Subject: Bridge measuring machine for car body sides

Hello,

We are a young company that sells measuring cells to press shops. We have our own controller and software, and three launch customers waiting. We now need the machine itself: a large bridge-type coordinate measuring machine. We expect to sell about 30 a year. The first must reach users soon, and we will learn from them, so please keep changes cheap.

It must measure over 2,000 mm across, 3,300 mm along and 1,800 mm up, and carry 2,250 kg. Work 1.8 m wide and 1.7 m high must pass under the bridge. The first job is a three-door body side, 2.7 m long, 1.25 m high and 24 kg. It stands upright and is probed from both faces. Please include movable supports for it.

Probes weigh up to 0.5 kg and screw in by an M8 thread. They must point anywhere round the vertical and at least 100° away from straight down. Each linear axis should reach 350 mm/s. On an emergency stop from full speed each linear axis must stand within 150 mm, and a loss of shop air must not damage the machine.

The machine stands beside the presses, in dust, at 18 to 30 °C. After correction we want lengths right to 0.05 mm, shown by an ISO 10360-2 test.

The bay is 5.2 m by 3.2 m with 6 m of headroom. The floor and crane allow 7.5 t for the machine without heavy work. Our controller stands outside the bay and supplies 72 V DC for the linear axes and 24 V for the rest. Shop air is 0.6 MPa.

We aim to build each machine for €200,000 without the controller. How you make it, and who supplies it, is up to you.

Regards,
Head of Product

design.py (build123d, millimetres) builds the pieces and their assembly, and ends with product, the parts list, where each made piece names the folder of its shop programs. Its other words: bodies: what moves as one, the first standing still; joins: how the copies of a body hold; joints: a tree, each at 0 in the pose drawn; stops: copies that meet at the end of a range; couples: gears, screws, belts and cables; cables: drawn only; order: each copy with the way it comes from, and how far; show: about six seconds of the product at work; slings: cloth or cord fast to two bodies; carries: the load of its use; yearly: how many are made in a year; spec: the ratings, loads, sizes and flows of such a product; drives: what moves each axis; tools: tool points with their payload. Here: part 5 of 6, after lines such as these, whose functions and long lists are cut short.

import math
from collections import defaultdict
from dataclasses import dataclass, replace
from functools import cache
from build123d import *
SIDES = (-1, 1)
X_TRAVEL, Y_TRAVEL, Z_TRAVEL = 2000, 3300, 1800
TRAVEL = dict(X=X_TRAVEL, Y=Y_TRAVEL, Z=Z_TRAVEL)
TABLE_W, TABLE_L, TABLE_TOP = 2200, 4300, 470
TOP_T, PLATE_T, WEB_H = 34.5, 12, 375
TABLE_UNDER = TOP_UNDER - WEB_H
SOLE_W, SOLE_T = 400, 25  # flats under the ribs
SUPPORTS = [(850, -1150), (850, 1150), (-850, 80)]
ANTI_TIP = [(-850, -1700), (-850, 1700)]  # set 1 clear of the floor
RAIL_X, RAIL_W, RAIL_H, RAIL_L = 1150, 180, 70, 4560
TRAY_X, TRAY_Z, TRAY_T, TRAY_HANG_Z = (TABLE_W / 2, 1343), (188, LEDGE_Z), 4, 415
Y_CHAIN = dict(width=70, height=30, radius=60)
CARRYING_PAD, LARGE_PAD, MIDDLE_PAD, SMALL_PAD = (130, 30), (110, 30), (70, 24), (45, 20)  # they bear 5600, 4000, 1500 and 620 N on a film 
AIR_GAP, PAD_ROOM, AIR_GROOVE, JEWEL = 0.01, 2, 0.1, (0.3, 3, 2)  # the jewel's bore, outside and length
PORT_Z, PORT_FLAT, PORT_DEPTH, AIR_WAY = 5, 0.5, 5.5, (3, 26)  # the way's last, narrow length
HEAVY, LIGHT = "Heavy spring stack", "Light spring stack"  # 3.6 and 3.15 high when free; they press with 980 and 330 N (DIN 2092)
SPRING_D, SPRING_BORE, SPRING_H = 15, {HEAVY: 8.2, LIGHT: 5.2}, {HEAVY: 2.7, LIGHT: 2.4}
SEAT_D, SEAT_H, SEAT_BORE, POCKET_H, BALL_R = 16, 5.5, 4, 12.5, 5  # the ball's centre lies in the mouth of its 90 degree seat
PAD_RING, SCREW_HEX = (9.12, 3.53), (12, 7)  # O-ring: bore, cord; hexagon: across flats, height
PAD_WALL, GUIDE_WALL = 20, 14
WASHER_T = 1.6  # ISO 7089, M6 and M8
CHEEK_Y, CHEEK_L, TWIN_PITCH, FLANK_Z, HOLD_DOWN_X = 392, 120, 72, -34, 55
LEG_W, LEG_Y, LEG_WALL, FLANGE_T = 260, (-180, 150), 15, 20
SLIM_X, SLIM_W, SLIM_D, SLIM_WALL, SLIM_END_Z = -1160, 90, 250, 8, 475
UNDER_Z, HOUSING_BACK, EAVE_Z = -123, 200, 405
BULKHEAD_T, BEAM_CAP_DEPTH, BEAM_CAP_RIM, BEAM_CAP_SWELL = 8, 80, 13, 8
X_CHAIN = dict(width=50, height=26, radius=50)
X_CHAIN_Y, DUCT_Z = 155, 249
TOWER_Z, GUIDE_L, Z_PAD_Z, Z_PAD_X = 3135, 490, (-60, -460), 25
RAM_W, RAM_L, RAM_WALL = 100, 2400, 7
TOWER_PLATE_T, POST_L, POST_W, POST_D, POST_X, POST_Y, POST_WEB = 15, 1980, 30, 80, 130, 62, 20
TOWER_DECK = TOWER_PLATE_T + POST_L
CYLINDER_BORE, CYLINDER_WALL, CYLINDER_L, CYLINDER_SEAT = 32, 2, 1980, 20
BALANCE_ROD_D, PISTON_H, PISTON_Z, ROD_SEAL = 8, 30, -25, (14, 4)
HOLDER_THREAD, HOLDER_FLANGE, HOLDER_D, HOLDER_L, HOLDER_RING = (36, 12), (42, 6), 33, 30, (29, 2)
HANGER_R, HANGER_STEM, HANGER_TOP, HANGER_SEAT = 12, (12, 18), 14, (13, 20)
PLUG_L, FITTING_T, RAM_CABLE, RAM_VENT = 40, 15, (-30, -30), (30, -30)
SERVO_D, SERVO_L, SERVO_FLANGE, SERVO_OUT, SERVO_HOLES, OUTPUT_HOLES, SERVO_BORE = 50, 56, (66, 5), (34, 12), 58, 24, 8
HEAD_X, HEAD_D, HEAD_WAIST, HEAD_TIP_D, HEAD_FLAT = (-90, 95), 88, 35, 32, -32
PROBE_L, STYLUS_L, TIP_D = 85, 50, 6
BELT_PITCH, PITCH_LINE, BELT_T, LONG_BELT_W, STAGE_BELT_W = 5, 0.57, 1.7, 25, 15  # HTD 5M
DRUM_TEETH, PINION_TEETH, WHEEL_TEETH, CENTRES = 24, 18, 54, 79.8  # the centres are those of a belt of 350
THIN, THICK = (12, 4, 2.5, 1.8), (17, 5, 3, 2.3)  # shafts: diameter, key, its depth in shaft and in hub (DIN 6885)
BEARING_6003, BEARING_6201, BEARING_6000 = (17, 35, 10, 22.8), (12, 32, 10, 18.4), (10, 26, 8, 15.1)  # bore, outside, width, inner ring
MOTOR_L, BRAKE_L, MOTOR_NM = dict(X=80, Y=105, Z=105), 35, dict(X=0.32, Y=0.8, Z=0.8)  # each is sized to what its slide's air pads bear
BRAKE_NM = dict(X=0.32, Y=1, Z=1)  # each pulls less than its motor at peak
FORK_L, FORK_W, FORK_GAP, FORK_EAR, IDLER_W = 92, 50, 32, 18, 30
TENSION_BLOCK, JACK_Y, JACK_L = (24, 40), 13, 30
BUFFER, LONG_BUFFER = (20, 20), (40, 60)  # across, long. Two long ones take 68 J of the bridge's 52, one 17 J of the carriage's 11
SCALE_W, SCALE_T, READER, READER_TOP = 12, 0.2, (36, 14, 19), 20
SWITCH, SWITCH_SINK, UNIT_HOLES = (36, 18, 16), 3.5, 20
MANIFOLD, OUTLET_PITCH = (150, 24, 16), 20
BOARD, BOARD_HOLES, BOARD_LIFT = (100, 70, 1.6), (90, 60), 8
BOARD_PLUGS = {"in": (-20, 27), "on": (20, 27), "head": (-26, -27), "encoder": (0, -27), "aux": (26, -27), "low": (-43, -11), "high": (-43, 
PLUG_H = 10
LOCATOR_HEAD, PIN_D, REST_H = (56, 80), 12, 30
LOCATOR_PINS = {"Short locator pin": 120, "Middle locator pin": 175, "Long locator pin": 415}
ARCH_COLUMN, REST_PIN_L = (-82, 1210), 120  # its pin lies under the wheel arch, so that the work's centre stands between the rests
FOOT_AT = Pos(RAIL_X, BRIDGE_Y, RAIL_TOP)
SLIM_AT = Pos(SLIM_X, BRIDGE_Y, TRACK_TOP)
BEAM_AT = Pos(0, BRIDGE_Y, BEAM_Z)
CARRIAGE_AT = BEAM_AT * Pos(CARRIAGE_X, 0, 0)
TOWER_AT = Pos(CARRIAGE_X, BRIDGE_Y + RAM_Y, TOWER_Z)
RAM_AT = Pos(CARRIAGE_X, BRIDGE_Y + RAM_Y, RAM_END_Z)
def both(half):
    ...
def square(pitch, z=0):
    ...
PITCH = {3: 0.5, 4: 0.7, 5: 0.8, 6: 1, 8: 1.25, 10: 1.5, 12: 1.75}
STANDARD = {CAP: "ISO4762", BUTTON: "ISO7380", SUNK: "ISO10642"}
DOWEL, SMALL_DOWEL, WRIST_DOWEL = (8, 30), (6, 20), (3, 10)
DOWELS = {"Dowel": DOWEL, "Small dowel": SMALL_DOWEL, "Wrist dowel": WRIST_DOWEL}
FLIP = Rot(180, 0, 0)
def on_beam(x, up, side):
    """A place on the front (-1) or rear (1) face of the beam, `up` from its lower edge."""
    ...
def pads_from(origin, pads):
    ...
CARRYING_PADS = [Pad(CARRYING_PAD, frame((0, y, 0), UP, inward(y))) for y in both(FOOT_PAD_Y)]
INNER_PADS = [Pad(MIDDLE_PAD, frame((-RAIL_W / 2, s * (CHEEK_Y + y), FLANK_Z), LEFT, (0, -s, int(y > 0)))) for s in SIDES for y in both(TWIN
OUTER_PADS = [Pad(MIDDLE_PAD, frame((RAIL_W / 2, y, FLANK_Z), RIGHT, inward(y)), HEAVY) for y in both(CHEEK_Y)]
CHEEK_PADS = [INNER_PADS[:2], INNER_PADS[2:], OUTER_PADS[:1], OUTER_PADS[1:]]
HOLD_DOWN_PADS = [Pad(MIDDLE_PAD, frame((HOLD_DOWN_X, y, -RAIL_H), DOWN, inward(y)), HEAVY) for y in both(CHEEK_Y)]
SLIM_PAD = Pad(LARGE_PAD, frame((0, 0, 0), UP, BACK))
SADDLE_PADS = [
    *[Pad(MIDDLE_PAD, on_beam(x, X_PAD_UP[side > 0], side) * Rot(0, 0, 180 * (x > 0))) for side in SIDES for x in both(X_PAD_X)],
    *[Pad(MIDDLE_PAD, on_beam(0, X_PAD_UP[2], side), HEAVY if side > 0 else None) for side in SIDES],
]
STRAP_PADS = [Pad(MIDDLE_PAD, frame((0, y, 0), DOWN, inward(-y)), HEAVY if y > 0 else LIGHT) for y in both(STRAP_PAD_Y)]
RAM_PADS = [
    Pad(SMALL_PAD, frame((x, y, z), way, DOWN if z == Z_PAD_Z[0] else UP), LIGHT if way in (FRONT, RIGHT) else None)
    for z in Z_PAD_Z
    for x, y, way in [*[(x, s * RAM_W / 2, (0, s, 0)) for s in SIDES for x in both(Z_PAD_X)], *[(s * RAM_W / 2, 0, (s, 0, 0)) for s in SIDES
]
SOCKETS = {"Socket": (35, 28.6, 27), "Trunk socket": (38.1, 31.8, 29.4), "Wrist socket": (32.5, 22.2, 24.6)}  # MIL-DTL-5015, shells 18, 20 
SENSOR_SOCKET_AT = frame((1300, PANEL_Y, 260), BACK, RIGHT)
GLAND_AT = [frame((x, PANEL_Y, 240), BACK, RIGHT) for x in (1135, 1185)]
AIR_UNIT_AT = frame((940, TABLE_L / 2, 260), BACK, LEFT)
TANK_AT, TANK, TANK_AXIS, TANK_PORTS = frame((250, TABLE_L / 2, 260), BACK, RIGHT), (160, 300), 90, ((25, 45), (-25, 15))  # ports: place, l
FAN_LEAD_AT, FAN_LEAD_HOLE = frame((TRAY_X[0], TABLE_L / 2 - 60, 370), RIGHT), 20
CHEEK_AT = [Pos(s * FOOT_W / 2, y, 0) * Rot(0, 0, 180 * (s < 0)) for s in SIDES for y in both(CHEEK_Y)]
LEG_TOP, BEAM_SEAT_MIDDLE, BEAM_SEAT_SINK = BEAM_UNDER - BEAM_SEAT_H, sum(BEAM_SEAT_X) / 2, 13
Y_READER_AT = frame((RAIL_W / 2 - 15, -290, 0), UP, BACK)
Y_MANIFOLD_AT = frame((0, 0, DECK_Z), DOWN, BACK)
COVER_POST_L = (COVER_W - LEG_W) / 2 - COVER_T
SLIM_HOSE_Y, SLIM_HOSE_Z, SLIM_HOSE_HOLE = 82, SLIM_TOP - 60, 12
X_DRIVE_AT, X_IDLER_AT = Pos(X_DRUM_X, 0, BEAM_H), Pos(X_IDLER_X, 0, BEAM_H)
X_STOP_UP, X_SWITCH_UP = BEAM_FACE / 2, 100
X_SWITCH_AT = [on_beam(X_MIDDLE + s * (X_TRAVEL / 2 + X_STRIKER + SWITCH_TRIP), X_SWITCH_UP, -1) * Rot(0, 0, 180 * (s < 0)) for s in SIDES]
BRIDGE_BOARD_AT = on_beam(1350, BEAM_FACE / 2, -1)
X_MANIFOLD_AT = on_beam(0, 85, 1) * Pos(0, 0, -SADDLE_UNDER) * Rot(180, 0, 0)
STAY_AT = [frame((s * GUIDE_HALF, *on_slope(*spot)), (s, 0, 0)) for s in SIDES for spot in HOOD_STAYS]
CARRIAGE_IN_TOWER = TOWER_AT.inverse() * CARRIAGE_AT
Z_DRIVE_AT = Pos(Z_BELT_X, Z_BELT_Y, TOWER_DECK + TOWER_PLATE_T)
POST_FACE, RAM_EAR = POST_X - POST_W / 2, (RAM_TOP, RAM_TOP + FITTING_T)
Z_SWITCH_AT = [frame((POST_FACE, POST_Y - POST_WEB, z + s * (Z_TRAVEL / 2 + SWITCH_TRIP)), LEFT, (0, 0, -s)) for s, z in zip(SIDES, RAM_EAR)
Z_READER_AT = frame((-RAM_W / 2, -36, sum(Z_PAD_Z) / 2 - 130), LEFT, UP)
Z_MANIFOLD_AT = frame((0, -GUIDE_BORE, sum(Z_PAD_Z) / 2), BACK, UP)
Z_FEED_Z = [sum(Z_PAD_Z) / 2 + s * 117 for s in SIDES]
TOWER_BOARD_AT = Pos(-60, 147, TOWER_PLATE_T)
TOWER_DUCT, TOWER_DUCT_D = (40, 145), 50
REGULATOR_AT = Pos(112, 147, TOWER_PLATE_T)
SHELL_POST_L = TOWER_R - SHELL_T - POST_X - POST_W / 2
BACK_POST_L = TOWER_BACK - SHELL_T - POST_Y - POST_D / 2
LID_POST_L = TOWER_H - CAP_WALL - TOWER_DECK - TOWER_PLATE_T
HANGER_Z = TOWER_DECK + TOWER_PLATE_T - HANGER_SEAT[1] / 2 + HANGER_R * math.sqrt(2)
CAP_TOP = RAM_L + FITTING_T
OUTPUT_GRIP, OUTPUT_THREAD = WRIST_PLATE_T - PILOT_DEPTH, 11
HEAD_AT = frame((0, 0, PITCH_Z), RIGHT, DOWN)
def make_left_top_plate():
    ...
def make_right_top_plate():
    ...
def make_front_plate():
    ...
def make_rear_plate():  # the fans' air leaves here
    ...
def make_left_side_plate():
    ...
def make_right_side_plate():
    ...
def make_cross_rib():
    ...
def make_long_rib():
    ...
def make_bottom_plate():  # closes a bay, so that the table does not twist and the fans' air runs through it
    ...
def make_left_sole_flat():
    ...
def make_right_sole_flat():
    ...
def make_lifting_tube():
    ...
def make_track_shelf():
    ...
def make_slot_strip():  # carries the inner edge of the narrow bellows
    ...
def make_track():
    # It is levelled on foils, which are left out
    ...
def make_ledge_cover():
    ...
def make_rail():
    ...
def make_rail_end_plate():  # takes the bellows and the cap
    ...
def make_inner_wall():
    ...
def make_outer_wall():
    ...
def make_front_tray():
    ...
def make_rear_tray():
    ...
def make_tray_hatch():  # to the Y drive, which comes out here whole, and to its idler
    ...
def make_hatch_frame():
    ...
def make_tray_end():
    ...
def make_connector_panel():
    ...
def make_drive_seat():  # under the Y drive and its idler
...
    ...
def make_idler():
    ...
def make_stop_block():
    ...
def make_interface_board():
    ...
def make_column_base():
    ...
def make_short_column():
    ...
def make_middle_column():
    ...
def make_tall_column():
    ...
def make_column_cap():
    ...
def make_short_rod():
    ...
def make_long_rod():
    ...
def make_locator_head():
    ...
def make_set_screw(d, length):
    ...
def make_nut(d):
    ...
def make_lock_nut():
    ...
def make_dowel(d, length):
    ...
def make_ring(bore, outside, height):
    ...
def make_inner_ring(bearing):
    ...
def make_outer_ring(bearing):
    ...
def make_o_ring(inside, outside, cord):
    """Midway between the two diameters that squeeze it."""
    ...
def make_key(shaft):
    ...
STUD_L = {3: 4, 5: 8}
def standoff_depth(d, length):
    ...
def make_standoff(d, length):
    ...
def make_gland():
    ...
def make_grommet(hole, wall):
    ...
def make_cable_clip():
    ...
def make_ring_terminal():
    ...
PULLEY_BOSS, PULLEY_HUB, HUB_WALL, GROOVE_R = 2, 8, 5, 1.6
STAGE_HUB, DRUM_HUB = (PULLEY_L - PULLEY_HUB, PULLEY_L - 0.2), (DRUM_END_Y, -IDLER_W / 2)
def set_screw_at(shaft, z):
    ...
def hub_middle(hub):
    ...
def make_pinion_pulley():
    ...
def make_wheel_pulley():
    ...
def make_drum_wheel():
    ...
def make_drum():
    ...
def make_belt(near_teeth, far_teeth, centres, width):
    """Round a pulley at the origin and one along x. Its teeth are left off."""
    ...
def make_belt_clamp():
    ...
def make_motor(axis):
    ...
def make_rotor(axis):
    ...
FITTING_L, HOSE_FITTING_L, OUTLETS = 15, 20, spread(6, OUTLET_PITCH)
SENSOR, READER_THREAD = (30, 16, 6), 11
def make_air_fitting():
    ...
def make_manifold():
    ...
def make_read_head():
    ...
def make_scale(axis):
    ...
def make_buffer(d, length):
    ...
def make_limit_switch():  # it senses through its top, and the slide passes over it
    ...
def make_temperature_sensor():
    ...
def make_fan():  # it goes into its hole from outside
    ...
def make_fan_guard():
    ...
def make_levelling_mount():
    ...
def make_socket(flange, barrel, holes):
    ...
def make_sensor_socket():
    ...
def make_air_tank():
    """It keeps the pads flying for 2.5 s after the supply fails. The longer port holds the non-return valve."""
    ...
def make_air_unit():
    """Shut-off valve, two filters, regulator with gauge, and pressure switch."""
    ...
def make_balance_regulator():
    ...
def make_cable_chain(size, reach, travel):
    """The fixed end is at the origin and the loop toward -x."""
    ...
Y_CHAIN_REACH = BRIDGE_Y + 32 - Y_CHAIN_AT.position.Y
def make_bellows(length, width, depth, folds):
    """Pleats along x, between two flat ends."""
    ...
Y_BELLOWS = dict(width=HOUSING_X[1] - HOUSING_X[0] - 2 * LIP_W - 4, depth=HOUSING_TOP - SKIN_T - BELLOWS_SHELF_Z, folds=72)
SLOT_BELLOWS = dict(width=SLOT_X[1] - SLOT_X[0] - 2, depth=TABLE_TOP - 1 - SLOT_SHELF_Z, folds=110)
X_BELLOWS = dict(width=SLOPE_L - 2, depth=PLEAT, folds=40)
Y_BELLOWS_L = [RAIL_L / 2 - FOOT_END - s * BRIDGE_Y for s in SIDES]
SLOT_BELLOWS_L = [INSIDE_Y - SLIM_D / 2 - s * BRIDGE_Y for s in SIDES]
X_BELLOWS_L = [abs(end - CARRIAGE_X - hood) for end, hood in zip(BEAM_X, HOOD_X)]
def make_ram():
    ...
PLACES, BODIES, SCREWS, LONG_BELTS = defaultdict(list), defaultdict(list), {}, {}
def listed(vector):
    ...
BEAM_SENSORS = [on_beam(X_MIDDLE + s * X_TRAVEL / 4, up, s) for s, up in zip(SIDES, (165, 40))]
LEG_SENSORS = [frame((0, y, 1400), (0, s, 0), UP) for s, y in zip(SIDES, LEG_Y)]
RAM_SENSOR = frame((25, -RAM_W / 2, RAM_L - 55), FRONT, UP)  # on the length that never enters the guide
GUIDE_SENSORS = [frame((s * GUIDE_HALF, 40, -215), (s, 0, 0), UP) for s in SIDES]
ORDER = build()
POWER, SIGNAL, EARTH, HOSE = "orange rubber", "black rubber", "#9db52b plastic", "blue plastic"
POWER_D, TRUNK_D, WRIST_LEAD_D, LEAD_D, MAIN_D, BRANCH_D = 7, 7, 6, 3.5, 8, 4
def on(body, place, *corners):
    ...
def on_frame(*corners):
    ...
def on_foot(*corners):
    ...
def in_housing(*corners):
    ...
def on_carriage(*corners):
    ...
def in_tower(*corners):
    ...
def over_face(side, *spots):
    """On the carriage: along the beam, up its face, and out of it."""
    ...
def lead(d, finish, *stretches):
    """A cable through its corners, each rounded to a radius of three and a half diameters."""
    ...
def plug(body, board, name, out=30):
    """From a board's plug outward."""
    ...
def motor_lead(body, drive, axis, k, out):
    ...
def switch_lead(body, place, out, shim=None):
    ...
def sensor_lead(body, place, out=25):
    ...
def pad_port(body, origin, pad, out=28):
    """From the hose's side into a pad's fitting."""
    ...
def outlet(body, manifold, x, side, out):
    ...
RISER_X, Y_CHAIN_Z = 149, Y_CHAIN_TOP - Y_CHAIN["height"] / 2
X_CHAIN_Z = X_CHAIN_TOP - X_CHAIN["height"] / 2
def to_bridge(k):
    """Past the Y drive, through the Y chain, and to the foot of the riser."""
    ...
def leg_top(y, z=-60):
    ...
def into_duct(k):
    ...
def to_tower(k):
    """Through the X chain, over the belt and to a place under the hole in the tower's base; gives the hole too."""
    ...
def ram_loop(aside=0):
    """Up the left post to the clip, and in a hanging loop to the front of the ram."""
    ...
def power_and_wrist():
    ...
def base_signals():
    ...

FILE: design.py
def bridge_signals():
    board = lambda name, out=30: plug("bridge", BEAM_AT * BRIDGE_BOARD_AT, name, out)[::-1]
    front = lambda x, y: in_housing((x, y, -40), (x, -175, -40), (x, -175, 70))
    reader = on("bridge", FOOT_AT * Y_READER_AT, (READER[0] / 2, 0, 12), (60, 0, 12))
    lead(LEAD_D, SIGNAL, reader, on_foot((RISER_X, -190, 12), (RISER_X, -190, 120), (RISER_X, -90, 300)), leg_top(-90, -100), front(1320, -90), board("head"))
    for place, s, y in zip(LEG_SENSORS, SIDES, LEG_Y):
        side = on_foot((0, y + s * 8, LEG_TOP - 300), (RISER_X + 4, y + s * 8, LEG_TOP - 300), (RISER_X + 4, y - s * 15, LEG_TOP - 200), (RISER_X + 4, y - s * 15, LEG_TOP + 10))
        lead(LEAD_D, SIGNAL, sensor_lead("bridge", FOOT_AT * place), side, front(1400 + 4 * s, s * 129), board("first pair"))
    face = lambda side, *spots: in_housing(*[(on_beam(x, up, side) * Pos(0, 0, out)).position for x, up, out in spots])
    lead(LEAD_D, SIGNAL, sensor_lead("bridge", BEAM_AT * BEAM_SENSORS[0]), face(-1, (1200, 165, 2), (1240, 185, 2), (1415, 185, 2), (1415, 160, 50)), board("second pair"))
    lead(LEAD_D, SIGNAL, sensor_lead("bridge", BEAM_AT * BEAM_SENSORS[1]), face(1, (1420, 40, 2)), in_housing((1420, 168, 30)), front(1420, 168), on("bridge", BEAM_AT * BRIDGE_BOARD_AT, (70, 9, 56)), board("second pair", 36))
    lead(LEAD_D, SIGNAL, motor_lead("bridge", BEAM_AT * X_DRIVE_AT, "X", 1, 26), in_housing((1335, -150, 230)), board("encoder", 60))
    lead(LEAD_D, SIGNAL, switch_lead("bridge", BEAM_AT * X_SWITCH_AT[1], 72, "Thin shim"), face(-1, (1284, X_SWITCH_UP + 10, 55)), board("high"))
    under = in_housing((-1315, -190, 100), (-1315, -190, UNDER_Z + 6), (-1315, 165, UNDER_Z + 6), (1345, 165, UNDER_Z + 6))
    lead(LEAD_D, SIGNAL, switch_lead("bridge", BEAM_AT * X_SWITCH_AT[0], 80, "Thin shim"), under, front(1345, 120), board("low", 42))
    way, hole = to_tower(3)
    over = in_housing((1330, -130, 310), (1330, -45, 396), (1330, X_CHAIN_Y - 15, 396), (1330, X_CHAIN_Y - 15, 300), (1230, X_CHAIN_Y - 15, DUCT_Z + X_CHAIN["height"] / 2))
    lead(TRUNK_D, SIGNAL, board("on", 55)[::-1], over, way, in_tower((*hole, 85), (-30, 174, 85)), plug("carriage", TOWER_AT * TOWER_BOARD_AT, "in", 50)[::-1])


def tower_signals():
    board = lambda name, out=30: plug("carriage", TOWER_AT * TOWER_BOARD_AT, name, out)[::-1]
    duct = lambda k: in_tower((TOWER_DUCT[0] - 15, TOWER_DUCT[1] - 8 + 5 * k, -16), (TOWER_DUCT[0] - 15, TOWER_DUCT[1] - 8 + 5 * k, 64))
    round_left = lambda y, z: in_tower((-122, y, z), (-122, y, -45), (-122, 125, -45), (-20, 137, -16))
    reader = on("carriage", TOWER_AT * Z_READER_AT, (READER[0] / 2, 0, 10), (45, 0, 10), (45, 0, 55))
    lead(LEAD_D, SIGNAL, reader, round_left(-20, -345), duct(0), board("head"))
    lead(LEAD_D, SIGNAL, sensor_lead("carriage", TOWER_AT * GUIDE_SENSORS[0], 20), round_left(18, -185), duct(1), board("first pair"))
    lead(LEAD_D, SIGNAL, sensor_lead("carriage", TOWER_AT * GUIDE_SENSORS[1], 20), in_tower((122, 18, -185), (122, 18, -45), (122, 110, -45), (60, 120, -16)), duct(2), board("first pair"))
    reader = on_carriage((READER[0] / 2, 0, -12), (46, 0, -12), (46, -160, -12), (46, -160, 45)) + over_face(-1, (46, 45, 9), (-70, 150, 20), (-70, 190, 20), (-190, 190, 12), (-222, 205, 12), (-222, 235, 60))
    lead(LEAD_D, SIGNAL, reader, in_tower((-130, 165, -60), (-20, 152, -16)), duct(3), board("aux"))
    lane = POST_X - POST_W / 2 - 10
    down_post = in_tower((POST_FACE - 2, 96, 1840), (POST_FACE - 2, 96, 180))
    for place, name, way, z in zip(Z_SWITCH_AT, ("low", "high"), ([], down_post), (140, 134)):
        lead(LEAD_D, SIGNAL, switch_lead("carriage", TOWER_AT * place, 14), way, in_tower((POST_FACE - 8, 116, z), (60, 116, z - 74), (-70, 116, z - 74)), board(name))
    rise = on("ram", RAM_AT, (RAM_SENSOR.position.X, -62, CAP_TOP + 25), (RAM_CABLE[0], -92, CAP_TOP + 25))
    lead(LEAD_D, SIGNAL, sensor_lead("ram", RAM_AT * RAM_SENSOR), rise, ram_loop(7)[::-1], in_tower((-95, 135, 290), (-30, 156, 150)), board("second pair"))
    top = in_tower((30, -85, TOWER_DECK + 75), (95, -85, TOWER_DECK + 40), (95, -85, 1950), (POST_X + 9, 14, 1800), (POST_X + 9, 14, 300), (lane + 4, 0, 170), (lane + 4, 120, 170), (-60, 120, 100))
    lead(LEAD_D, SIGNAL, motor_lead("carriage", TOWER_AT * Z_DRIVE_AT, "Z", 1, 35), top, board("encoder"))
    last = TOWER_AT * TOWER_BOARD_AT * Pos(*BOARD_PLUGS["on"], BOARD_LIFT + BOARD[2] + PLUG_H)
    lead(1, SIGNAL, on("carriage", last, (-4, 0, 0), (-4, 0, 15), (4, 0, 15), (4, 0, 0)))  # the end plug closes the stop line, and ends bus and clock with 120 ohms


def air_mains():
    gland, through = GLAND_AT[0].position, lambda body, place, s, out: on(body, place, *[(s * (MANIFOLD[0] / 2 + x), 0, 11) for x in (-5, out)])
    tank = [on("frame", TANK_AT, *[(TANK[1] / 2 + reach + x, y, TANK_AXIS) for x in (-8, 165 - 20 * k - reach)]) for k, (y, reach) in enumerate(TANK_PORTS)]
    low = lambda x, out, z: on_frame((x, TABLE_L / 2 + out, z))
    lead(MAIN_D, HOSE, on("frame", AIR_UNIT_AT, (-70, 0, 28), (-125, 0, 28)), low(1065, 28, 100), low(565, TANK_AXIS, 100), tank[0][::-1])
    outside = tank[1] + low(545, TANK_AXIS + 25, 85) + low(gland.X, TANK_AXIS, 85) + on_frame(gland + Vector(0, TANK_AXIS, 0), gland + Vector(0, 25, 0), gland + Vector(0, -8, 0), gland + Vector(0, -60, 0))
    lead(MAIN_D, HOSE, outside, to_bridge(0), on_foot((RISER_X, 118, 21)), through("bridge", FOOT_AT * Y_MANIFOLD_AT, 1, 43)[::-1])
    way, hole = to_tower(2)
    port = lambda y, z: on("carriage", TOWER_AT * REGULATOR_AT, (-20, y, z))
    riser = through("bridge", FOOT_AT * Y_MANIFOLD_AT, -1, 43) + on_foot((RISER_X, -118, 21)) + leg_top(-118, -95)
    lead(MAIN_D, HOSE, riser, into_duct(2), way, in_tower((*hole, TOWER_PLATE_T + 34)), port(hole[1] - REGULATOR_AT.position.Y, 34))
    down = in_tower((54, 152, TOWER_PLATE_T + 18), (54, 152, -40), (150, 120, -40), (140, -20, -40), (112, -105, Z_FEED_Z[1]), (0, -125, Z_FEED_Z[1]))
    lead(MAIN_D, HOSE, port(5, 18), down, through("carriage", TOWER_AT * Z_MANIFOLD_AT, 1, 42)[::-1])
    back = in_tower((0, -125, Z_FEED_Z[0]), (-140, -125, Z_FEED_Z[0]), (-140, -4, Z_FEED_Z[0]), (-140, -4, -25)) + on_carriage((-140, 100, X_CHAIN_Z + 3), (-240, 100, X_CHAIN_Z + 3), (-240, 100, 230))
    lead(MAIN_D, HOSE, through("carriage", TOWER_AT * Z_MANIFOLD_AT, -1, 42), back, through("carriage", CARRIAGE_AT * X_MANIFOLD_AT, -1, 165)[::-1])
    x, z = POST_X + POST_W, TOWER_DECK + 117
    top = in_tower((x, 40, TOWER_PLATE_T + 25), (x, 40, z), (0, 0, z), (0, 0, HANGER_Z + HANGER_TOP + HOSE_FITTING_L - 2))
    lead(MAIN_D, HOSE, on("carriage", TOWER_AT * REGULATOR_AT, (20, 0, 25), (x - REGULATOR_AT.position.X, 0, 25)), top)

def air_branches():
    manifold, port = FOOT_AT * Y_MANIFOLD_AT, lambda pad: pad_port("bridge", FOOT_AT, pad)
    for pad in CARRYING_PADS + INNER_PADS + OUTER_PADS + HOLD_DOWN_PADS:
        x, y, _ = pad.place.position
        s, side = math.copysign(1, y), math.copysign(1, x)
        if pad in CARRYING_PADS:
            way = outlet("bridge", manifold, s * 50, 1, 30) + on_foot((42, s * 100, 10), (42, s * 240, 10))
        elif pad in HOLD_DOWN_PADS:
            way = outlet("bridge", manifold, s * 10, side, 96) + on_foot((108, s * 10, -84), (HOLD_DOWN_X, s * 100, -84))
        elif abs(y) > CHEEK_Y + 1:
            way = outlet("bridge", manifold, s * 50, side, 83)
        else:
            way = outlet("bridge", manifold, s * 30, side, 88) + on_foot((side * 100, s * 30, FLANK_Z))
        lead(BRANCH_D, HOSE, way, port(pad))
    along = in_housing((RAIL_X - RISER_X, -10, -90), (RAIL_X - 220, 150, -90), (RAIL_X - 320, 175, UNDER_Z + 6), (SLIM_X + 150, 175, UNDER_Z + 6))
    slim = on("bridge", SLIM_AT, (0, 175, SLIM_HOSE_Z), (0, SLIM_HOSE_Y, SLIM_HOSE_Z))
    lead(BRANCH_D, HOSE, outlet("bridge", manifold, -10, -1, RISER_X - 12), along, slim, pad_port("bridge", SLIM_AT, SLIM_PAD, SLIM_HOSE_Y - LARGE_PAD[0] / 2 + PORT_FLAT - FITTING_L))
    manifold = CARRIAGE_AT * X_MANIFOLD_AT
    over_top = lambda x: over_face(1, (x, 170, 12), (x, 274, 7)) + over_face(-1, (x, 274, 7))
    routes = [
        (-30, over_face(1, (-30, 150, 15)) + over_top(-78) + over_face(-1, (-78, 165, 12))),
        (30, over_face(1, (30, 150, 15)) + over_top(92) + over_face(-1, (92, 165, 12))),
        (-50, []),
        (50, []),
        (10, over_face(1, (10, 160, 15)) + over_top(85)),
        (-10, over_face(1, (-10, 165, 20), (78, 165, 20))),
    ]
    for pad, (x, way) in zip(SADDLE_PADS, routes):
        lead(BRANCH_D, HOSE, outlet("carriage", manifold, x, 1, 30), way, pad_port("carriage", CARRIAGE_AT, pad))
    front = over_face(1, (-82, 50, 15), (-82, 85, 4)) + over_top(-86) + over_face(-1, (-86, 160, 12), (0, 10, 7)) + on_carriage((0, -160, 20))
    for pad, (x, way) in zip(STRAP_PADS, ((-50, front), (10, on_carriage((0, 160, 30))))):
        lead(BRANCH_D, HOSE, outlet("carriage", manifold, x, -1, 23), way, pad_port("carriage", CARRIAGE_AT, pad, 30))
    manifold, lane = TOWER_AT * Z_MANIFOLD_AT, RAM_W / 2 + 10
    for pad in RAM_PADS:
        x, y, z = pad.place.position
        side, along = math.copysign(1, x), math.copysign(30 - 20 * round(y / (RAM_W / 2)), z - sum(Z_PAD_Z) / 2)
        level = sum(Z_PAD_Z) / 2 + along
        way = [] if y < -1 else in_tower((side * lane, 0, level)) if y < 1 else in_tower((side * lane, lane, level), (x, lane, level))
        lead(BRANCH_D, HOSE, outlet("carriage", manifold, along, side, 13 if y < -1 else lane - 12), way, pad_port("carriage", TOWER_AT, pad))


for lay in (power_and_wrist, base_signals, bridge_signals, tower_signals, air_mains, air_branches):
    lay()


# ================================================================ Pieces
STEEL, ALUMINIUM, EXTRUSION, SHEET, CASTING = "mild steel S235", "aluminium 6061-T6", "aluminium 6063-T6", "aluminium 5052-H32", "aluminium A356"
TABLE_GREY, TOP_GREY, WHITE, SILVER, BLUE, BLACK = "#3d4c4f paint", "#6f7e7d paint", "#dedbd8 paint", "#cdced2 paint", "#34556a paint", "#131315 paint"
MADE = {
    name: (material, finish)
    for material, finish, names in [
        (STEEL, TOP_GREY, "Left top plate, Right top plate"),
        (STEEL, TABLE_GREY, "Front plate, Rear plate, Left side plate, Right side plate, Cross rib, Long rib, Bottom plate, Left sole flat, Right sole flat, Track shelf, Slot strip"),
        (STEEL, BLACK, "Lifting tube, Front tray, Rear tray, Tray end, Tray hatch, Hatch frame, Connector panel, Drive seat"),
        (STEEL, "zinc steel", "Drive arm, Arm tube, Y tow bracket, X tow bracket"),
        ("steel C45", "chrome", "Rail, Track"),
        ("steel C45", "steel", "Drum shaft, Layshaft, Eccentric bush"),
        ("alloy steel 42CrMo4", "steel", "Fixed seat, Sprung seat, Long pad screw, Short pad screw"),
        ("stainless steel 303", "stainless steel", "Rod hanger, Seal holder, Short rod, Long rod"),
        ("stainless steel 304", "stainless steel", "Balance rod"),
        (EXTRUSION, "#4b5b5e paint", "Ledge cover, Inner wall, Outer wall"),
        (EXTRUSION, SILVER, "Front strip, Ridge strip"),
        (EXTRUSION, WHITE, "Slim leg"),
        (EXTRUSION, "aluminium", "Drive leg, Beam, Chain duct, Ram guide, Left tower post, Right tower post"),
        (EXTRUSION, "#2b3637 paint", "Short column, Middle column, Tall column"),
        (CASTING, "aluminium", "Drive foot, Saddle"),
        (ALUMINIUM, "aluminium", "Inner cheek, Outer cheek, Hook plate, Leg sole, Leg head, Beam seat, Leg gusset, Shoe, Strap, Short stay, Long stay, Tower base, Tower deck, Ram cap, Belt lug"),
        (ALUMINIUM, "aluminium", "Motor plate, Bearing plate, Drive base, Drive pillar, Idler fork, Idler, Tension block, Stop block"),
        (ALUMINIUM, "gold anodised aluminium", "Column base"),
        (ALUMINIUM, WHITE, "Slim sole, Slim head"),
        (ALUMINIUM, "grey anodised aluminium", "Carrying pad, Large pad, Middle pad, Small pad, Piston"),
        (ALUMINIUM, "black anodised aluminium", "Ram nose, Wrist housing, Wrist turntable, Wrist arm, Wrist head, Locator head"),
        (ALUMINIUM, "#3c5580 paint", "Column cap"),
        (SHEET, "aluminium", "Rail end plate, Left bulkhead, Right bulkhead, Thick shim, Thin shim"),
        (SHEET, BLACK, "Foot frame"),
        (SHEET, WHITE, "Leg cover side, Leg cover front, Leg cover back, Tower shell, Tower back"),
        (SHEET, SILVER, "Left rear cover, Right rear cover"),
        (SHEET, BLUE, "Hood, Hood cheek"),
        ("ABS", "#34556a plastic", "Front guideway cap, Rear guideway cap, Left beam cap, Right beam cap"),
        ("ABS", "#dedbd8 plastic", "Tower lid"),
        ("FR4", "green plastic", "Interface board"),
    ]
    for name in names.split(", ")
}


def thread(male, d, start, end, pitch=None):
    return {"male": male, "d": d, "pitch": pitch or PITCH[d], "from": listed(start), "to": listed(end)}


def stud(d, z0, z1, pitch=None):
    return [thread(True, d, (0, 0, z0), (0, 0, z1), pitch)]


def tapped(d, places, depth, pitch=None):
    """Tapped holes down the z of each place."""
    return [thread(False, d, p.position, (p * Pos(0, 0, -depth)).position, pitch) for p in places]


def pad_threads(pads):
    return [t for pad in pads for t in tapped(pad.thread, [pad.place * Pos(0, 0, pad.wall[1])], pad.wall[1] - pad.wall[0], 1)]


ROD_LENGTH = BALANCE_ROD_Z[1] - BALANCE_ROD_Z[0]
THREADS = {
    "Long pad screw": stud(16, *pad_screw_span(16), 1),
    "Short pad screw": stud(12, *pad_screw_span(12), 1),
    "Drive foot": pad_threads(CARRYING_PADS),
    "Inner cheek": pad_threads(pads_from(CHEEK_AT[0], CHEEK_PADS[0])),
    "Outer cheek": pad_threads(pads_from(CHEEK_AT[-1], CHEEK_PADS[-1])),
    "Hook plate": pad_threads(pads_from(CHEEK_AT[-1], HOLD_DOWN_PADS[-1:])),
    "Shoe": pad_threads([SLIM_PAD]),
    "Saddle": pad_threads(SADDLE_PADS),
    "Strap": pad_threads(STRAP_PADS),
    "Ram guide": pad_threads(RAM_PADS) + tapped(8, [CARRIAGE_IN_TOWER * p for p in STAY_AT], GUIDE_WALL),
    **dict.fromkeys(("Short stay", "Long stay"), stud(8, -12, -2.5)),
    "Balance rod": stud(BALANCE_ROD_D, 0, ROD_THREADS[0]) + stud(BALANCE_ROD_D, ROD_LENGTH - ROD_THREADS[1], ROD_LENGTH),
    "Connector panel": tapped(16, [*GLAND_AT, SENSOR_SOCKET_AT], TRAY_T, 1.5),
    **{f"{side} sole flat": tapped(24, [Pos(x, y, TABLE_UNDER + SOLE_T) for x, y in SUPPORTS + ANTI_TIP if x * s > 0], SOLE_T, 2) for s, side in zip(SIDES, ("Left", "Right"))},
    "Piston": tapped(BALANCE_ROD_D, [Pos(0, 0, PISTON_H)], ROD_SEAT + 2),
    "Rod hanger": tapped(BALANCE_ROD_D, [Pos(0, 0, -HANGER_STEM[1]) * FLIP], ROD_SEAT + 2) + tapped(10, [Pos(0, 0, HANGER_TOP)], 9, 1),
    "Ram cap": tapped(16, [Pos(*RAM_CABLE, CAP_TOP)], 11, 1.5) + tapped(HOLDER_THREAD[0], [Pos(0, 0, CAP_TOP)], HOLDER_THREAD[1] + 2, 1.5),
    "Seal holder": stud(HOLDER_THREAD[0], -HOLDER_THREAD[1], -HOLDER_RELIEF[1], 1.5),
}


def unit(name, material, finish, grams, threads=None, **more):
    return {"bought": name, "material": material, "finish": finish, "grams": grams, **({"threads": threads} if threads else {}), **more}


def standoff(d, length):
    return unit(f"hex standoff M{d} x {length:g}, male and female", "brass C360", "nickel", round(length * d * d / 35, 1), stud(d, 0, -STUD_L[d]) + tapped(d, [Pos(0, 0, length)], standoff_depth(d, length)))


def pulley_unit(teeth, width, shaft, grams, hub):
    return unit(f"toothed pulley HTD 5M, {teeth} teeth, {width} wide, bore {shaft[0]} with keyway", ALUMINIUM, "aluminium", grams, tapped(4, [set_screw_at(shaft, hub_middle(hub))], HUB_WALL))


MOTOR = f"DC servo motor 72 V 250 W {MOTOR_NM['Y']} N m with encoder and spring-applied stopping brake 24 V {BRAKE_NM['Y']} N m, closing in 0.03 s"
SMALL_MOTOR = f"DC servo motor 72 V 100 W {MOTOR_NM['X']} N m with encoder and spring-applied stopping brake 24 V {BRAKE_NM['X']} N m, closing in 0.03 s"
SERVO = "hollow-shaft servo actuator 24 V 1.5 N m with strain wave gear, spring-applied brake, and output encoder mapped to 1 arc second"
BOUGHT = {
    **{f"Pleated bellows {name}": unit("pleated bellows with end frames", "fabric", "#0e0b0c fabric", grams) for name, grams in (("X left", 1500), ("X right", 1500), ("Y front", 1900), ("Y rear", 1900), ("slot front", 250), ("slot rear", 250))},
    **{name: {"bought": f"{STANDARD[screws.kind]} M{screws.d}x{screws.length}"} for name, screws in SCREWS.items()},
    "Set screw M4x5": {"bought": "ISO4026 M4x5"},
    "Set screw M5x30": {"bought": "ISO4026 M5x30"},
    "Set screw M6x16": {"bought": "ISO4026 M6x16"},
    "Nut M5": {"bought": "ISO4032 M5"},
    "Nut M12": {"bought": "ISO4035 M12x1"},  # thin nuts with a fine thread are sold as ISO 8675
    "Nut M16": {"bought": "ISO4035 M16x1"},
    "Nut M24": {"bought": "ISO4035 M24x2"},
    "Lock nut M8": {"bought": "ISO7040 M8"},
    "Washer M6": {"bought": "ISO7089 M6"},
    "Washer M8": {"bought": "ISO7089 M8"},
    **{name: {"bought": f"ISO2338 {d}x{length}"} for name, (d, length) in DOWELS.items()},
    "Idler pin": {"bought": f"ISO2338 {BEARING_6000[0]}x{FORK_W}"},
    **{f"{ring} ring {size}": {"bought": f"BEARING {size}"} for size in (6003, 6201, 6000) for ring in ("Inner", "Outer")},
    "Cable gland": {"bought": "GLAND M16"},
    "Pad O-ring": {"bought": "ORING {}x{}".format(*PAD_RING)},
    "Holder O-ring": {"bought": "ORING {}x{}".format(*HOLDER_RING)},
    "Disc magnet": unit("switchable permanent magnet 100 x 50, holds 2000 N", "neodymium magnet", "nickel", 2900),
    "Magnet knob": unit("switch knob 25 on a splined stem 6", STEEL, "black paint", 25),
    "Peel shim": unit("laminated shim 36 x 18 x 2, layers of 0.05", "brass C260", "brass", 10),
    "Large grommet": unit("rubber bush with collar for a hole of 20", "rubber EPDM", "black rubber", 3.5),
    "Small grommet": unit("rubber bush with collar for a hole of 12", "rubber EPDM", "black rubber", 1.2),
    "Cable clip": unit("P-clip 6 with rubber lining, for M5", STEEL, "zinc steel", 5),
    "Ring terminal": unit("ring terminal M4 for 2.5 mm2, on a serrated washer", "copper", "nickel", 1.5),
    "Shim ring": unit("shim ring DIN 988 10 x 14 x 1", STEEL, "steel", 0.6),
    "Key": unit("parallel key DIN 6885 A 4 x 4 x 20", "steel C45", "steel", 2.4),
    "Wide key": unit("parallel key DIN 6885 A 5 x 5 x 20", "steel C45", "steel", 3.7),
    HEAVY: unit("disc springs DIN 2093 15 x 8.2 x 0.8, 1.2 high, three in series", "spring steel", "blackened steel", 2.3),
    LIGHT: unit("disc springs DIN 2093 15 x 5.2 x 0.6, 1.05 high, three in series", "spring steel", "blackened steel", 2.2),
    "Jewel": unit("ruby orifice 0.3 in a brass mount 3 x 2", "brass C360", "brass", 0.1),
    "Board standoff": standoff(3, BOARD_LIFT),
    "Cover standoff": standoff(5, COVER_POST_L),
    "Shell standoff": standoff(5, SHELL_POST_L),
    "Back standoff": standoff(5, BACK_POST_L),
    "Lid standoff": standoff(5, LID_POST_L),
    "Cap standoff": standoff(5, BEAM_CAP_SWELL),
    "Pinion pulley": pulley_unit(PINION_TEETH, STAGE_BELT_W, THIN, 30, STAGE_HUB),
    "Wheel pulley": pulley_unit(WHEEL_TEETH, STAGE_BELT_W, THIN, 270, STAGE_HUB),
    "Drum wheel": pulley_unit(WHEEL_TEETH, STAGE_BELT_W, THICK, 265, STAGE_HUB),
    "Drum": pulley_unit(DRUM_TEETH, LONG_BELT_W, THICK, 80, DRUM_HUB),
    "Stage belt": unit("toothed belt HTD 350-5M-15, high-power grade, aramid cord", "rubber CR", "black rubber", 20),
    **{f"{axis} belt": unit("toothed belt HTD 5M-25, steel cord, by the metre", "TPU", "black rubber", round(0.2 * centres)) for axis, centres in LONG_BELTS.items()},
    "Belt clamp": unit("clamp plate for toothed belt HTD 5M-25", ALUMINIUM, "aluminium", 55),
    "Motor": unit(MOTOR, ALUMINIUM, "black paint", 1400),
    "Rotor": unit(MOTOR, STEEL, "steel", 430),
    "Small motor": unit(SMALL_MOTOR, ALUMINIUM, "black paint", 950),
    "Small rotor": unit(SMALL_MOTOR, STEEL, "steel", 270),
    "Air fitting": unit("push-in fitting M5 for 4 mm hose", "brass C360", "nickel", 4, stud(5, 0, -4)),
    "Hose fitting": unit("push-in fitting M10 x 1 for 8 mm hose", "brass C360", "nickel", 16, stud(10, 0, -7, 1)),
    "Manifold": unit("air manifold with push-in ports, 8 mm through, 12 x 4 mm, spare ports plugged", ALUMINIUM, "aluminium", 140, tapped(4, [Pos(x, 0, 0) * FLIP for x in both(60)], 6.5)),
    "Read head": unit("optical read head 5 V 0.1 um with reference mark", "zinc", "black paint", 25, tapped(3, [Pos(x, 0, READER_TOP) for x in both(UNIT_HOLES / 2)], READER_THREAD)),
    **{f"{axis} scale": unit("steel tape scale, 20 um pitch, with reference mark, self-adhesive", "stainless steel 304", "chrome", round(0.02 * travel)) for axis, travel in TRAVEL.items()},
    "Buffer": unit("rubber buffer 20 x 20 with stud M6 x 18", "rubber NR", "black rubber", 15, stud(6, 0, -18)),
    "Long buffer": unit("cellular polyurethane buffer 40 x 60 with stud M6 x 18, 34 J in 40 mm", "TPU", "#d9b84a plastic", 50, stud(6, 0, -18)),
    "Limit switch": unit("inductive proximity sensor, flat block, factor 1, range 6, 24 V, normally closed", "PBT-GF30", "#d9b84a plastic", 20),
    "Temperature sensor": unit("surface temperature sensor Pt1000, class AA", ALUMINIUM, "aluminium", 4),
    "Fan": unit("fan 92 x 25, 24 V 2 W", "PBT-GF30", "black plastic", 90),
    "Fan guard": unit("wire finger guard for 92 mm fan", STEEL, "chrome", 25),
    "Levelling mount": unit("levelling mount 160 with damping pad, M24 x 2", "cast iron", "black paint", 4300, stud(24, 46, 110, 2)),
    "Socket": unit("circular flange socket MS3102 18-1, keyed, 10 contacts 250 V 13 A", ALUMINIUM, "nickel", 40),
    "Trunk socket": unit("circular flange socket MS3102 20-27, keyed, 14 contacts 250 V 13 A", ALUMINIUM, "nickel", 48),
    "Wrist socket": unit("circular flange socket MS3102 16S-1, keyed, 7 contacts 250 V 13 A", ALUMINIUM, "nickel", 28),
    "Sensor socket": unit("panel socket M12, A-coded, 4 contacts, thread M16 x 1.5", "brass C360", "nickel", 15, stud(16, 0, -10, 1.5)),
    "Air tank": unit("air tank 5 l, 1.6 MPa, on feet, with non-return valve and 8 mm push-in ports", "stainless steel 304", "stainless steel", 3400),
    "Air unit": unit("air service unit G1/4: valve, filters, regulator, pressure switch 24 V", ALUMINIUM, "grey plastic", 1100),
    "Balance regulator": unit("precision relieving air regulator 0.05 to 0.6 MPa, 8 mm push-in ports: in, through, out", ALUMINIUM, "grey plastic", 170, tapped(5, [Pos(0, y, 0) * FLIP for y in both(12)], 12)),
    "Balance cylinder": unit("honed cylinder tube 32 H7 x 2, hard anodised, by the metre", EXTRUSION, "aluminium", 1140),
    "Rod seal": unit("rod seal 8 x 14 x 4", "rubber NBR", "black rubber", 0.5),
    "Y cable chain": unit("cable chain 70 x 30, bend radius 60", "PA6-GF30", "black plastic", 1500),
    "X cable chain": unit("cable chain 50 x 26, bend radius 50", "PA6-GF30", "black plastic", 700),
    "Ram": unit("sintered silicon carbide square tube 100 x 7, ground", "ceramic", "#1f2325 paint", 19300),
    "Servo case": unit(SERVO, ALUMINIUM, "black anodised aluminium", 320),
    "Servo output": unit(SERVO, STEEL, "steel", 60, tapped(3, [Pos(*p) for p in square(OUTPUT_HOLES / math.sqrt(2), SERVO_OUT[1])], OUTPUT_THREAD)),
    "Probe": unit("touch-trigger probe with extension, M8", "stainless steel 304", "stainless steel", 45, stud(8, 0, -7) + tapped(3, [Pos(0, 0, PROBE_L)], 6)),
    "Stylus": unit("stylus M3, 50 long, ruby ball 6", "stainless steel 304", "stainless steel", 4, stud(3, 0, -4)),
    "Clamp lever": unit("clamp lever M8 x 25", "zinc", "black paint", 110, stud(8, 0, 25)),
    "Magnetic rest": unit("pot magnet 30 with stem M8", "neodymium magnet", "stainless steel", 100, stud(8, 0, -11)),
    **{name: unit(f"magnet 20 on a fixture pin 12 x {length}", "stainless steel 304", "stainless steel", round(0.9 * length)) for name, length in LOCATOR_PINS.items()},
    "Rest pin": unit(f"plain fixture pin {PIN_D} x {REST_PIN_L}", "stainless steel 304", "stainless steel", 107),
    "Car body side": unit("car body side, the work", "steel DC01", "#b4bac4 paint", 24000, prop=True),
}


def folder(name):
    return name.lower().replace(" ", "_")


BALANCE_INLET = (TOWER_AT * Pos(0, 0, HANGER_Z + HANGER_TOP / 4)).position
BALANCE_ROOM = (TOWER_AT * Pos(CYLINDER_BORE / 3, 0, BALANCE_ROD_Z[0] + ROD_PORT_Z)).position
WRIST_AT = (RAM_AT * HEAD_AT).position
TIP_AT = (RAM_AT * HEAD_AT * Pos(0, 0, HEAD_X[1] + PROBE_L + STYLUS_L)).position

if __name__ == "__main__":
    assembly = Compound(children=[
        *[place * make_bellows(X_BELLOWS_L[0], **X_BELLOWS) for place in PLACES["Pleated bellows X left"]],  # Pleated bellows X left
        *[place * make_bellows(X_BELLOWS_L[1], **X_BELLOWS) for place in PLACES["Pleated bellows X right"]],  # Pleated bellows X right
        *[place * make_bellows(SLOT_BELLOWS_L[0], **SLOT_BELLOWS) for place in PLACES["Pleated bellows slot front"]],  # Pleated bellows slot front
        *[place * make_bellows(Y_BELLOWS_L[0], **Y_BELLOWS) for place in PLACES["Pleated bellows Y front"]],  # Pleated bellows Y front
        *[place * make_bellows(SLOT_BELLOWS_L[1], **SLOT_BELLOWS) for place in PLACES["Pleated bellows slot rear"]],  # Pleated bellows slot rear
        *[place * make_bellows(Y_BELLOWS_L[1], **Y_BELLOWS) for place in PLACES["Pleated bellows Y rear"]],  # Pleated bellows Y rear
        *[place * make_left_top_plate() for place in PLACES["Left top plate"]],  # Left top plate
        *[place * make_right_top_plate() for place in PLACES["Right top plate"]],  # Right top plate
        *[place * make_cross_rib() for place in PLACES["Cross rib"]],  # Cross rib
        *[place * make_long_rib() for place in PLACES["Long rib"]],  # Long rib
        *[place * make_bottom_plate() for place in PLACES["Bottom plate"]],  # Bottom plate
        *[place * make_lifting_tube() for place in PLACES["Lifting tube"]],  # Lifting tube
        *[place * make_left_sole_flat() for place in PLACES["Left sole flat"]],  # Left sole flat
        *[place * make_right_sole_flat() for place in PLACES["Right sole flat"]],  # Right sole flat
        *[place * make_left_side_plate() for place in PLACES["Left side plate"]],  # Left side plate
        *[place * make_right_side_plate() for place in PLACES["Right side plate"]],  # Right side plate
        *[place * make_front_plate() for place in PLACES["Front plate"]],  # Front plate
        *[place * make_rear_plate() for place in PLACES["Rear plate"]],  # Rear plate
        *[place * make_slot_strip() for place in PLACES["Slot strip"]],  # Slot strip
        *[place * make_track_shelf() for place in PLACES["Track shelf"]],  # Track shelf
        *[place * make_track() for place in PLACES["Track"]],  # Track
        *[place * make_rail() for place in PLACES["Rail"]],  # Rail
        *[place * make_rear_tray() for place in PLACES["Rear tray"]],  # Rear tray
        *[place * make_front_tray() for place in PLACES["Front tray"]],  # Front tray
        *[place * make_connector_panel() for place in PLACES["Connector panel"]],  # Connector panel
        *[place * make_drive_seat() for place in PLACES["Drive seat"]],  # Drive seat
        *[place * make_tray_end() for place in PLACES["Tray end"]],  # Tray end
        *[place * make_tray_hatch() for place in PLACES["Tray hatch"]],  # Tray hatch
        *[place * make_hatch_frame() for place in PLACES["Hatch frame"]],  # Hatch frame
        *[place * make_motor_plate() for place in PLACES["Motor plate"]],  # Motor plate
        *[place * make_eccentric_bush() for place in PLACES["Eccentric bush"]],  # Eccentric bush
        *[place * make_drum_shaft() for place in PLACES["Drum shaft"]],  # Drum shaft
        *[place * make_layshaft() for place in PLACES["Layshaft"]],  # Layshaft
        *[place * make_drive_pillar() for place in PLACES["Drive pillar"]],  # Drive pillar
        *[place * make_bearing_plate() for place in PLACES["Bearing plate"]],  # Bearing plate
        *[place * make_drive_base() for place in PLACES["Drive base"]],  # Drive base
        *[place * make_idler_fork() for place in PLACES["Idler fork"]],  # Idler fork
        *[place * make_idler() for place in PLACES["Idler"]],  # Idler
        *[place * make_tension_block() for place in PLACES["Tension block"]],  # Tension block
        *[place * make_interface_board() for place in PLACES["Interface board"]],  # Interface board
        *[place * make_large_pad() for place in PLACES["Large pad"]],  # Large pad
        *[place * make_carrying_pad() for place in PLACES["Carrying pad"]],  # Carrying pad
        *[place * make_fixed_seat() for place in PLACES["Fixed seat"]],  # Fixed seat
        *[place * make_middle_pad() for place in PLACES["Middle pad"]],  # Middle pad
        *[place * make_sprung_seat() for place in PLACES["Sprung seat"]],  # Sprung seat
        *[place * make_drive_foot() for place in PLACES["Drive foot"]],  # Drive foot
        *[place * make_thick_shim() for place in PLACES["Thick shim"]],  # Thick shim
        *[place * make_inner_cheek() for place in PLACES["Inner cheek"]],  # Inner cheek
        *[place * make_outer_cheek() for place in PLACES["Outer cheek"]],  # Outer cheek
        *[place * make_hook_plate() for place in PLACES["Hook plate"]],  # Hook plate
        *[place * make_long_pad_screw() for place in PLACES["Long pad screw"]],  # Long pad screw
        *[place * make_drive_arm() for place in PLACES["Drive arm"]],  # Drive arm
        *[place * make_arm_tube() for place in PLACES["Arm tube"]],  # Arm tube
        *[place * make_y_tow_bracket() for place in PLACES["Y tow bracket"]],  # Y tow bracket
        *[place * make_foot_frame() for place in PLACES["Foot frame"]],  # Foot frame
        *[place * make_stop_block() for place in PLACES["Stop block"]],  # Stop block
        *[place * make_leg_sole() for place in PLACES["Leg sole"]],  # Leg sole
        *[place * make_drive_leg() for place in PLACES["Drive leg"]],  # Drive leg
        *[place * make_leg_gusset() for place in PLACES["Leg gusset"]],  # Leg gusset
        *[place * make_leg_head() for place in PLACES["Leg head"]],  # Leg head
        *[place * make_beam_seat() for place in PLACES["Beam seat"]],  # Beam seat
        *[place * make_leg_cover_side() for place in PLACES["Leg cover side"]],  # Leg cover side
        *[place * make_leg_cover_front() for place in PLACES["Leg cover front"]],  # Leg cover front
        *[place * make_leg_cover_back() for place in PLACES["Leg cover back"]],  # Leg cover back
        *[place * make_slim_leg() for place in PLACES["Slim leg"]],  # Slim leg
        *[place * make_slim_sole() for place in PLACES["Slim sole"]],  # Slim sole
        *[place * make_slim_head() for place in PLACES["Slim head"]],  # Slim head
        *[place * make_shoe() for place in PLACES["Shoe"]],  # Shoe
        *[place * make_beam() for place in PLACES["Beam"]],  # Beam
        *[place * make_saddle() for place in PLACES["Saddle"]],  # Saddle
        *[place * make_strap() for place in PLACES["Strap"]],  # Strap
        *[place * make_thin_shim() for place in PLACES["Thin shim"]],  # Thin shim
        *[place * make_ram_guide() for place in PLACES["Ram guide"]],  # Ram guide
        *[place * make_short_stay() for place in PLACES["Short stay"]],  # Short stay
        *[place * make_long_stay() for place in PLACES["Long stay"]],  # Long stay
        *[place * make_small_pad() for place in PLACES["Small pad"]],  # Small pad
        *[place * make_tower_base() for place in PLACES["Tower base"]],  # Tower base
        *[place * make_ram_cap() for place in PLACES["Ram cap"]],  # Ram cap
        *[place * make_seal_holder() for place in PLACES["Seal holder"]],  # Seal holder
        *[place * make_balance_rod() for place in PLACES["Balance rod"]],  # Balance rod
        *[place * make_piston() for place in PLACES["Piston"]],  # Piston
        *[place * make_ram_nose() for place in PLACES["Ram nose"]],  # Ram nose
        *[place * make_belt_lug() for place in PLACES["Belt lug"]],  # Belt lug
        *[place * make_short_pad_screw() for place in PLACES["Short pad screw"]],  # Short pad screw
        *[place * make_left_tower_post() for place in PLACES["Left tower post"]],  # Left tower post
        *[place * make_right_tower_post() for place in PLACES["Right tower post"]],  # Right tower post
        *[place * make_tower_deck() for place in PLACES["Tower deck"]],  # Tower deck
        *[place * make_rod_hanger() for place in PLACES["Rod hanger"]],  # Rod hanger
        *[place * make_left_bulkhead() for place in PLACES["Left bulkhead"]],  # Left bulkhead
        *[place * make_right_bulkhead() for place in PLACES["Right bulkhead"]],  # Right bulkhead
        *[place * make_chain_duct() for place in PLACES["Chain duct"]],  # Chain duct
        *[place * make_x_tow_bracket() for place in PLACES["X tow bracket"]],  # X tow bracket
        *[place * make_front_strip() for place in PLACES["Front strip"]],  # Front strip
        *[place * make_ridge_strip() for place in PLACES["Ridge strip"]],  # Ridge strip
        *[place * make_wrist_head() for place in PLACES["Wrist head"]],  # Wrist head
        *[place * make_wrist_arm() for place in PLACES["Wrist arm"]],  # Wrist arm
        *[place * make_wrist_housing() for place in PLACES["Wrist housing"]],  # Wrist housing
        *[place * make_wrist_turntable() for place in PLACES["Wrist turntable"]],  # Wrist turntable
        *[place * make_left_rear_cover() for place in PLACES["Left rear cover"]],  # Left rear cover
        *[place * make_right_rear_cover() for place in PLACES["Right rear cover"]],  # Right rear cover
        *[place * make_hood() for place in PLACES["Hood"]],  # Hood
        *[place * make_hood_cheek() for place in PLACES["Hood cheek"]],  # Hood cheek
        *[place * make_tower_shell() for place in PLACES["Tower shell"]],  # Tower shell
        *[place * make_tower_back() for place in PLACES["Tower back"]],  # Tower back
        *[place * make_tower_lid() for place in PLACES["Tower lid"]],  # Tower lid
        *[place * make_left_beam_cap() for place in PLACES["Left beam cap"]],  # Left beam cap
        *[place * make_right_beam_cap() for place in PLACES["Right beam cap"]],  # Right beam cap
        *[place * make_ledge_cover() for place in PLACES["Ledge cover"]],  # Ledge cover
        *[place * make_inner_wall() for place in PLACES["Inner wall"]],  # Inner wall
        *[place * make_outer_wall() for place in PLACES["Outer wall"]],  # Outer wall
        *[place * make_rail_end_plate() for place in PLACES["Rail end plate"]],  # Rail end plate
        *[place * make_front_guideway_cap() for place in PLACES["Front guideway cap"]],  # Front guideway cap
        *[place * make_rear_guideway_cap() for place in PLACES["Rear guideway cap"]],  # Rear guideway cap
        *[place * make_column_base() for place in PLACES["Column base"]],  # Column base
        *[place * make_short_column() for place in PLACES["Short column"]],  # Short column
        *[place * make_column_cap() for place in PLACES["Column cap"]],  # Column cap
        *[place * make_short_rod() for place in PLACES["Short rod"]],  # Short rod
        *[place * make_middle_column() for place in PLACES["Middle column"]],  # Middle column
        *[place * make_long_rod() for place in PLACES["Long rod"]],  # Long rod
        *[place * make_locator_head() for place in PLACES["Locator head"]],  # Locator head
        *[place * make_tall_column() for place in PLACES["Tall column"]],  # Tall column
        *[place * make_levelling_mount() for place in PLACES["Levelling mount"]],  # Levelling mount
        *[place * make_nut(24) for place in PLACES["Nut M24"]],  # Nut M24
        *[place * make_fan() for place in PLACES["Fan"]],  # Fan
        *[place * make_fan_guard() for place in PLACES["Fan guard"]],  # Fan guard
        *[place * make_air_unit() for place in PLACES["Air unit"]],  # Air unit
        *[place * make_air_tank() for place in PLACES["Air tank"]],  # Air tank
        *[place * make_ring_terminal() for place in PLACES["Ring terminal"]],  # Ring terminal
        *[place * make_dowel(*DOWEL) for place in PLACES["Dowel"]],  # Dowel
        *[place * make_dowel(*SMALL_DOWEL) for place in PLACES["Small dowel"]],  # Small dowel
        *[place * make_dowel(*WRIST_DOWEL) for place in PLACES["Wrist dowel"]],  # Wrist dowel
        *[place * make_scale("Y") for place in PLACES["Y scale"]],  # Y scale
        *[place * make_temperature_sensor() for place in PLACES["Temperature sensor"]],  # Temperature sensor
        *[place * make_outer_ring(BEARING_6201) for place in PLACES["Outer ring 6201"]],  # Outer ring 6201
        *[place * make_inner_ring(BEARING_6201) for place in PLACES["Inner ring 6201"]],  # Inner ring 6201
        *[place * make_outer_ring(BEARING_6003) for place in PLACES["Outer ring 6003"]],  # Outer ring 6003
        *[place * make_inner_ring(BEARING_6003) for place in PLACES["Inner ring 6003"]],  # Inner ring 6003
        *[place * make_motor("Y") for place in PLACES["Motor"]],  # Motor
        *[place * make_rotor("Y") for place in PLACES["Rotor"]],  # Rotor
        *[place * make_motor("X") for place in PLACES["Small motor"]],  # Small motor
        *[place * make_rotor("X") for place in PLACES["Small rotor"]],  # Small rotor
        *[place * make_nut(5) for place in PLACES["Nut M5"]],  # Nut M5
        *[place * make_key(THIN) for place in PLACES["Key"]],  # Key
        *[place * make_key(THICK) for place in PLACES["Wide key"]],  # Wide key
        *[place * make_pinion_pulley() for place in PLACES["Pinion pulley"]],  # Pinion pulley
        *[place * make_set_screw(4, 5) for place in PLACES["Set screw M4x5"]],  # Set screw M4x5
        *[place * make_wheel_pulley() for place in PLACES["Wheel pulley"]],  # Wheel pulley
        *[place * make_drum_wheel() for place in PLACES["Drum wheel"]],  # Drum wheel
        *[place * make_drum() for place in PLACES["Drum"]],  # Drum
        *[place * make_belt(WHEEL_TEETH, PINION_TEETH, CENTRES, STAGE_BELT_W) for place in PLACES["Stage belt"]],  # Stage belt
        *[place * make_ring(6.4, 12, WASHER_T) for place in PLACES["Washer M6"]],  # Washer M6
        *[place * make_outer_ring(BEARING_6000) for place in PLACES["Outer ring 6000"]],  # Outer ring 6000

        *[place * make_inner_ring(BEARING_6000) for place in PLACES["Inner ring 6000"]],  # Inner ring 6000
        *[place * make_ring(10.1, 14, 1) for place in PLACES["Shim ring"]],  # Shim ring
        *[place * make_dowel(BEARING_6000[0], FORK_W) for place in PLACES["Idler pin"]],  # Idler pin
        *[place * make_set_screw(5, JACK_L) for place in PLACES["Set screw M5x30"]],  # Set screw M5x30
        *[place * make_standoff(3, BOARD_LIFT) for place in PLACES["Board standoff"]],  # Board standoff
        *[place * make_socket(*SOCKETS["Socket"]) for place in PLACES["Socket"]],  # Socket
        *[place * make_socket(*SOCKETS["Trunk socket"]) for place in PLACES["Trunk socket"]],  # Trunk socket
        *[place * make_socket(*SOCKETS["Wrist socket"]) for place in PLACES["Wrist socket"]],  # Wrist socket
        *[place * make_sensor_socket() for place in PLACES["Sensor socket"]],  # Sensor socket
        *[place * make_gland() for place in PLACES["Cable gland"]],  # Cable gland
        *[place * make_cable_chain(Y_CHAIN, Y_CHAIN_REACH, Y_TRAVEL) for place in PLACES["Y cable chain"]],  # Y cable chain
        *[place * make_grommet(FAN_LEAD_HOLE, PLATE_T + TRAY_T) for place in PLACES["Large grommet"]],  # Large grommet
        *[place * make_air_fitting() for place in PLACES["Air fitting"]],  # Air fitting
        *[place * make_ring(*JEWEL) for place in PLACES["Jewel"]],  # Jewel
        *[place * make_ring(SPRING_BORE[HEAVY], SPRING_D, SPRING_H[HEAVY]) for place in PLACES["Heavy spring stack"]],  # Heavy spring stack
        *[place * make_ring(SPRING_BORE[LIGHT], SPRING_D, SPRING_H[LIGHT]) for place in PLACES["Light spring stack"]],  # Light spring stack
        *[place * make_o_ring(2 * BALL_R, SEAT_D, PAD_RING[1]) for place in PLACES["Pad O-ring"]],  # Pad O-ring
        *[place * make_manifold() for place in PLACES["Manifold"]],  # Manifold
        *[place * make_read_head() for place in PLACES["Read head"]],  # Read head
        *[place * make_peel_shim() for place in PLACES["Peel shim"]],  # Peel shim
        *[place * make_nut(16) for place in PLACES["Nut M16"]],  # Nut M16
        *[place * make_belt_clamp() for place in PLACES["Belt clamp"]],  # Belt clamp
        *[place * make_belt(DRUM_TEETH, DRUM_TEETH, LONG_BELTS["Y"], LONG_BELT_W) for place in PLACES["Y belt"]],  # Y belt
        *[place * make_buffer(*BUFFER) for place in PLACES["Buffer"]],  # Buffer
        *[place * make_buffer(*LONG_BUFFER) for place in PLACES["Long buffer"]],  # Long buffer
        *[place * make_limit_switch() for place in PLACES["Limit switch"]],  # Limit switch
        *[place * make_nut(12) for place in PLACES["Nut M12"]],  # Nut M12
        *[place * make_standoff(5, COVER_POST_L) for place in PLACES["Cover standoff"]],  # Cover standoff
        *[place * make_grommet(SLIM_HOSE_HOLE, SLIM_WALL) for place in PLACES["Small grommet"]],  # Small grommet
        *[place * make_scale("X") for place in PLACES["X scale"]],  # X scale
        *[place * make_balance_regulator() for place in PLACES["Balance regulator"]],  # Balance regulator
        *[place * make_ring(BALANCE_ROD_D - 0.6, ROD_SEAL[0] + 0.3, ROD_SEAL[1]) for place in PLACES["Rod seal"]],  # Rod seal
        *[place * make_o_ring(RING_GROOVE_D, HOLDER_D, HOLDER_RING[1]) for place in PLACES["Holder O-ring"]],  # Holder O-ring
        *[place * make_balance_cylinder() for place in PLACES["Balance cylinder"]],  # Balance cylinder
        *[place * make_ram() for place in PLACES["Ram"]],  # Ram
        *[place * make_scale("Z") for place in PLACES["Z scale"]],  # Z scale
        *[place * make_cable_clip() for place in PLACES["Cable clip"]],  # Cable clip
        *[place * make_lock_nut() for place in PLACES["Lock nut M8"]],  # Lock nut M8
        *[place * make_ring(8.4, 16, WASHER_T) for place in PLACES["Washer M8"]],  # Washer M8
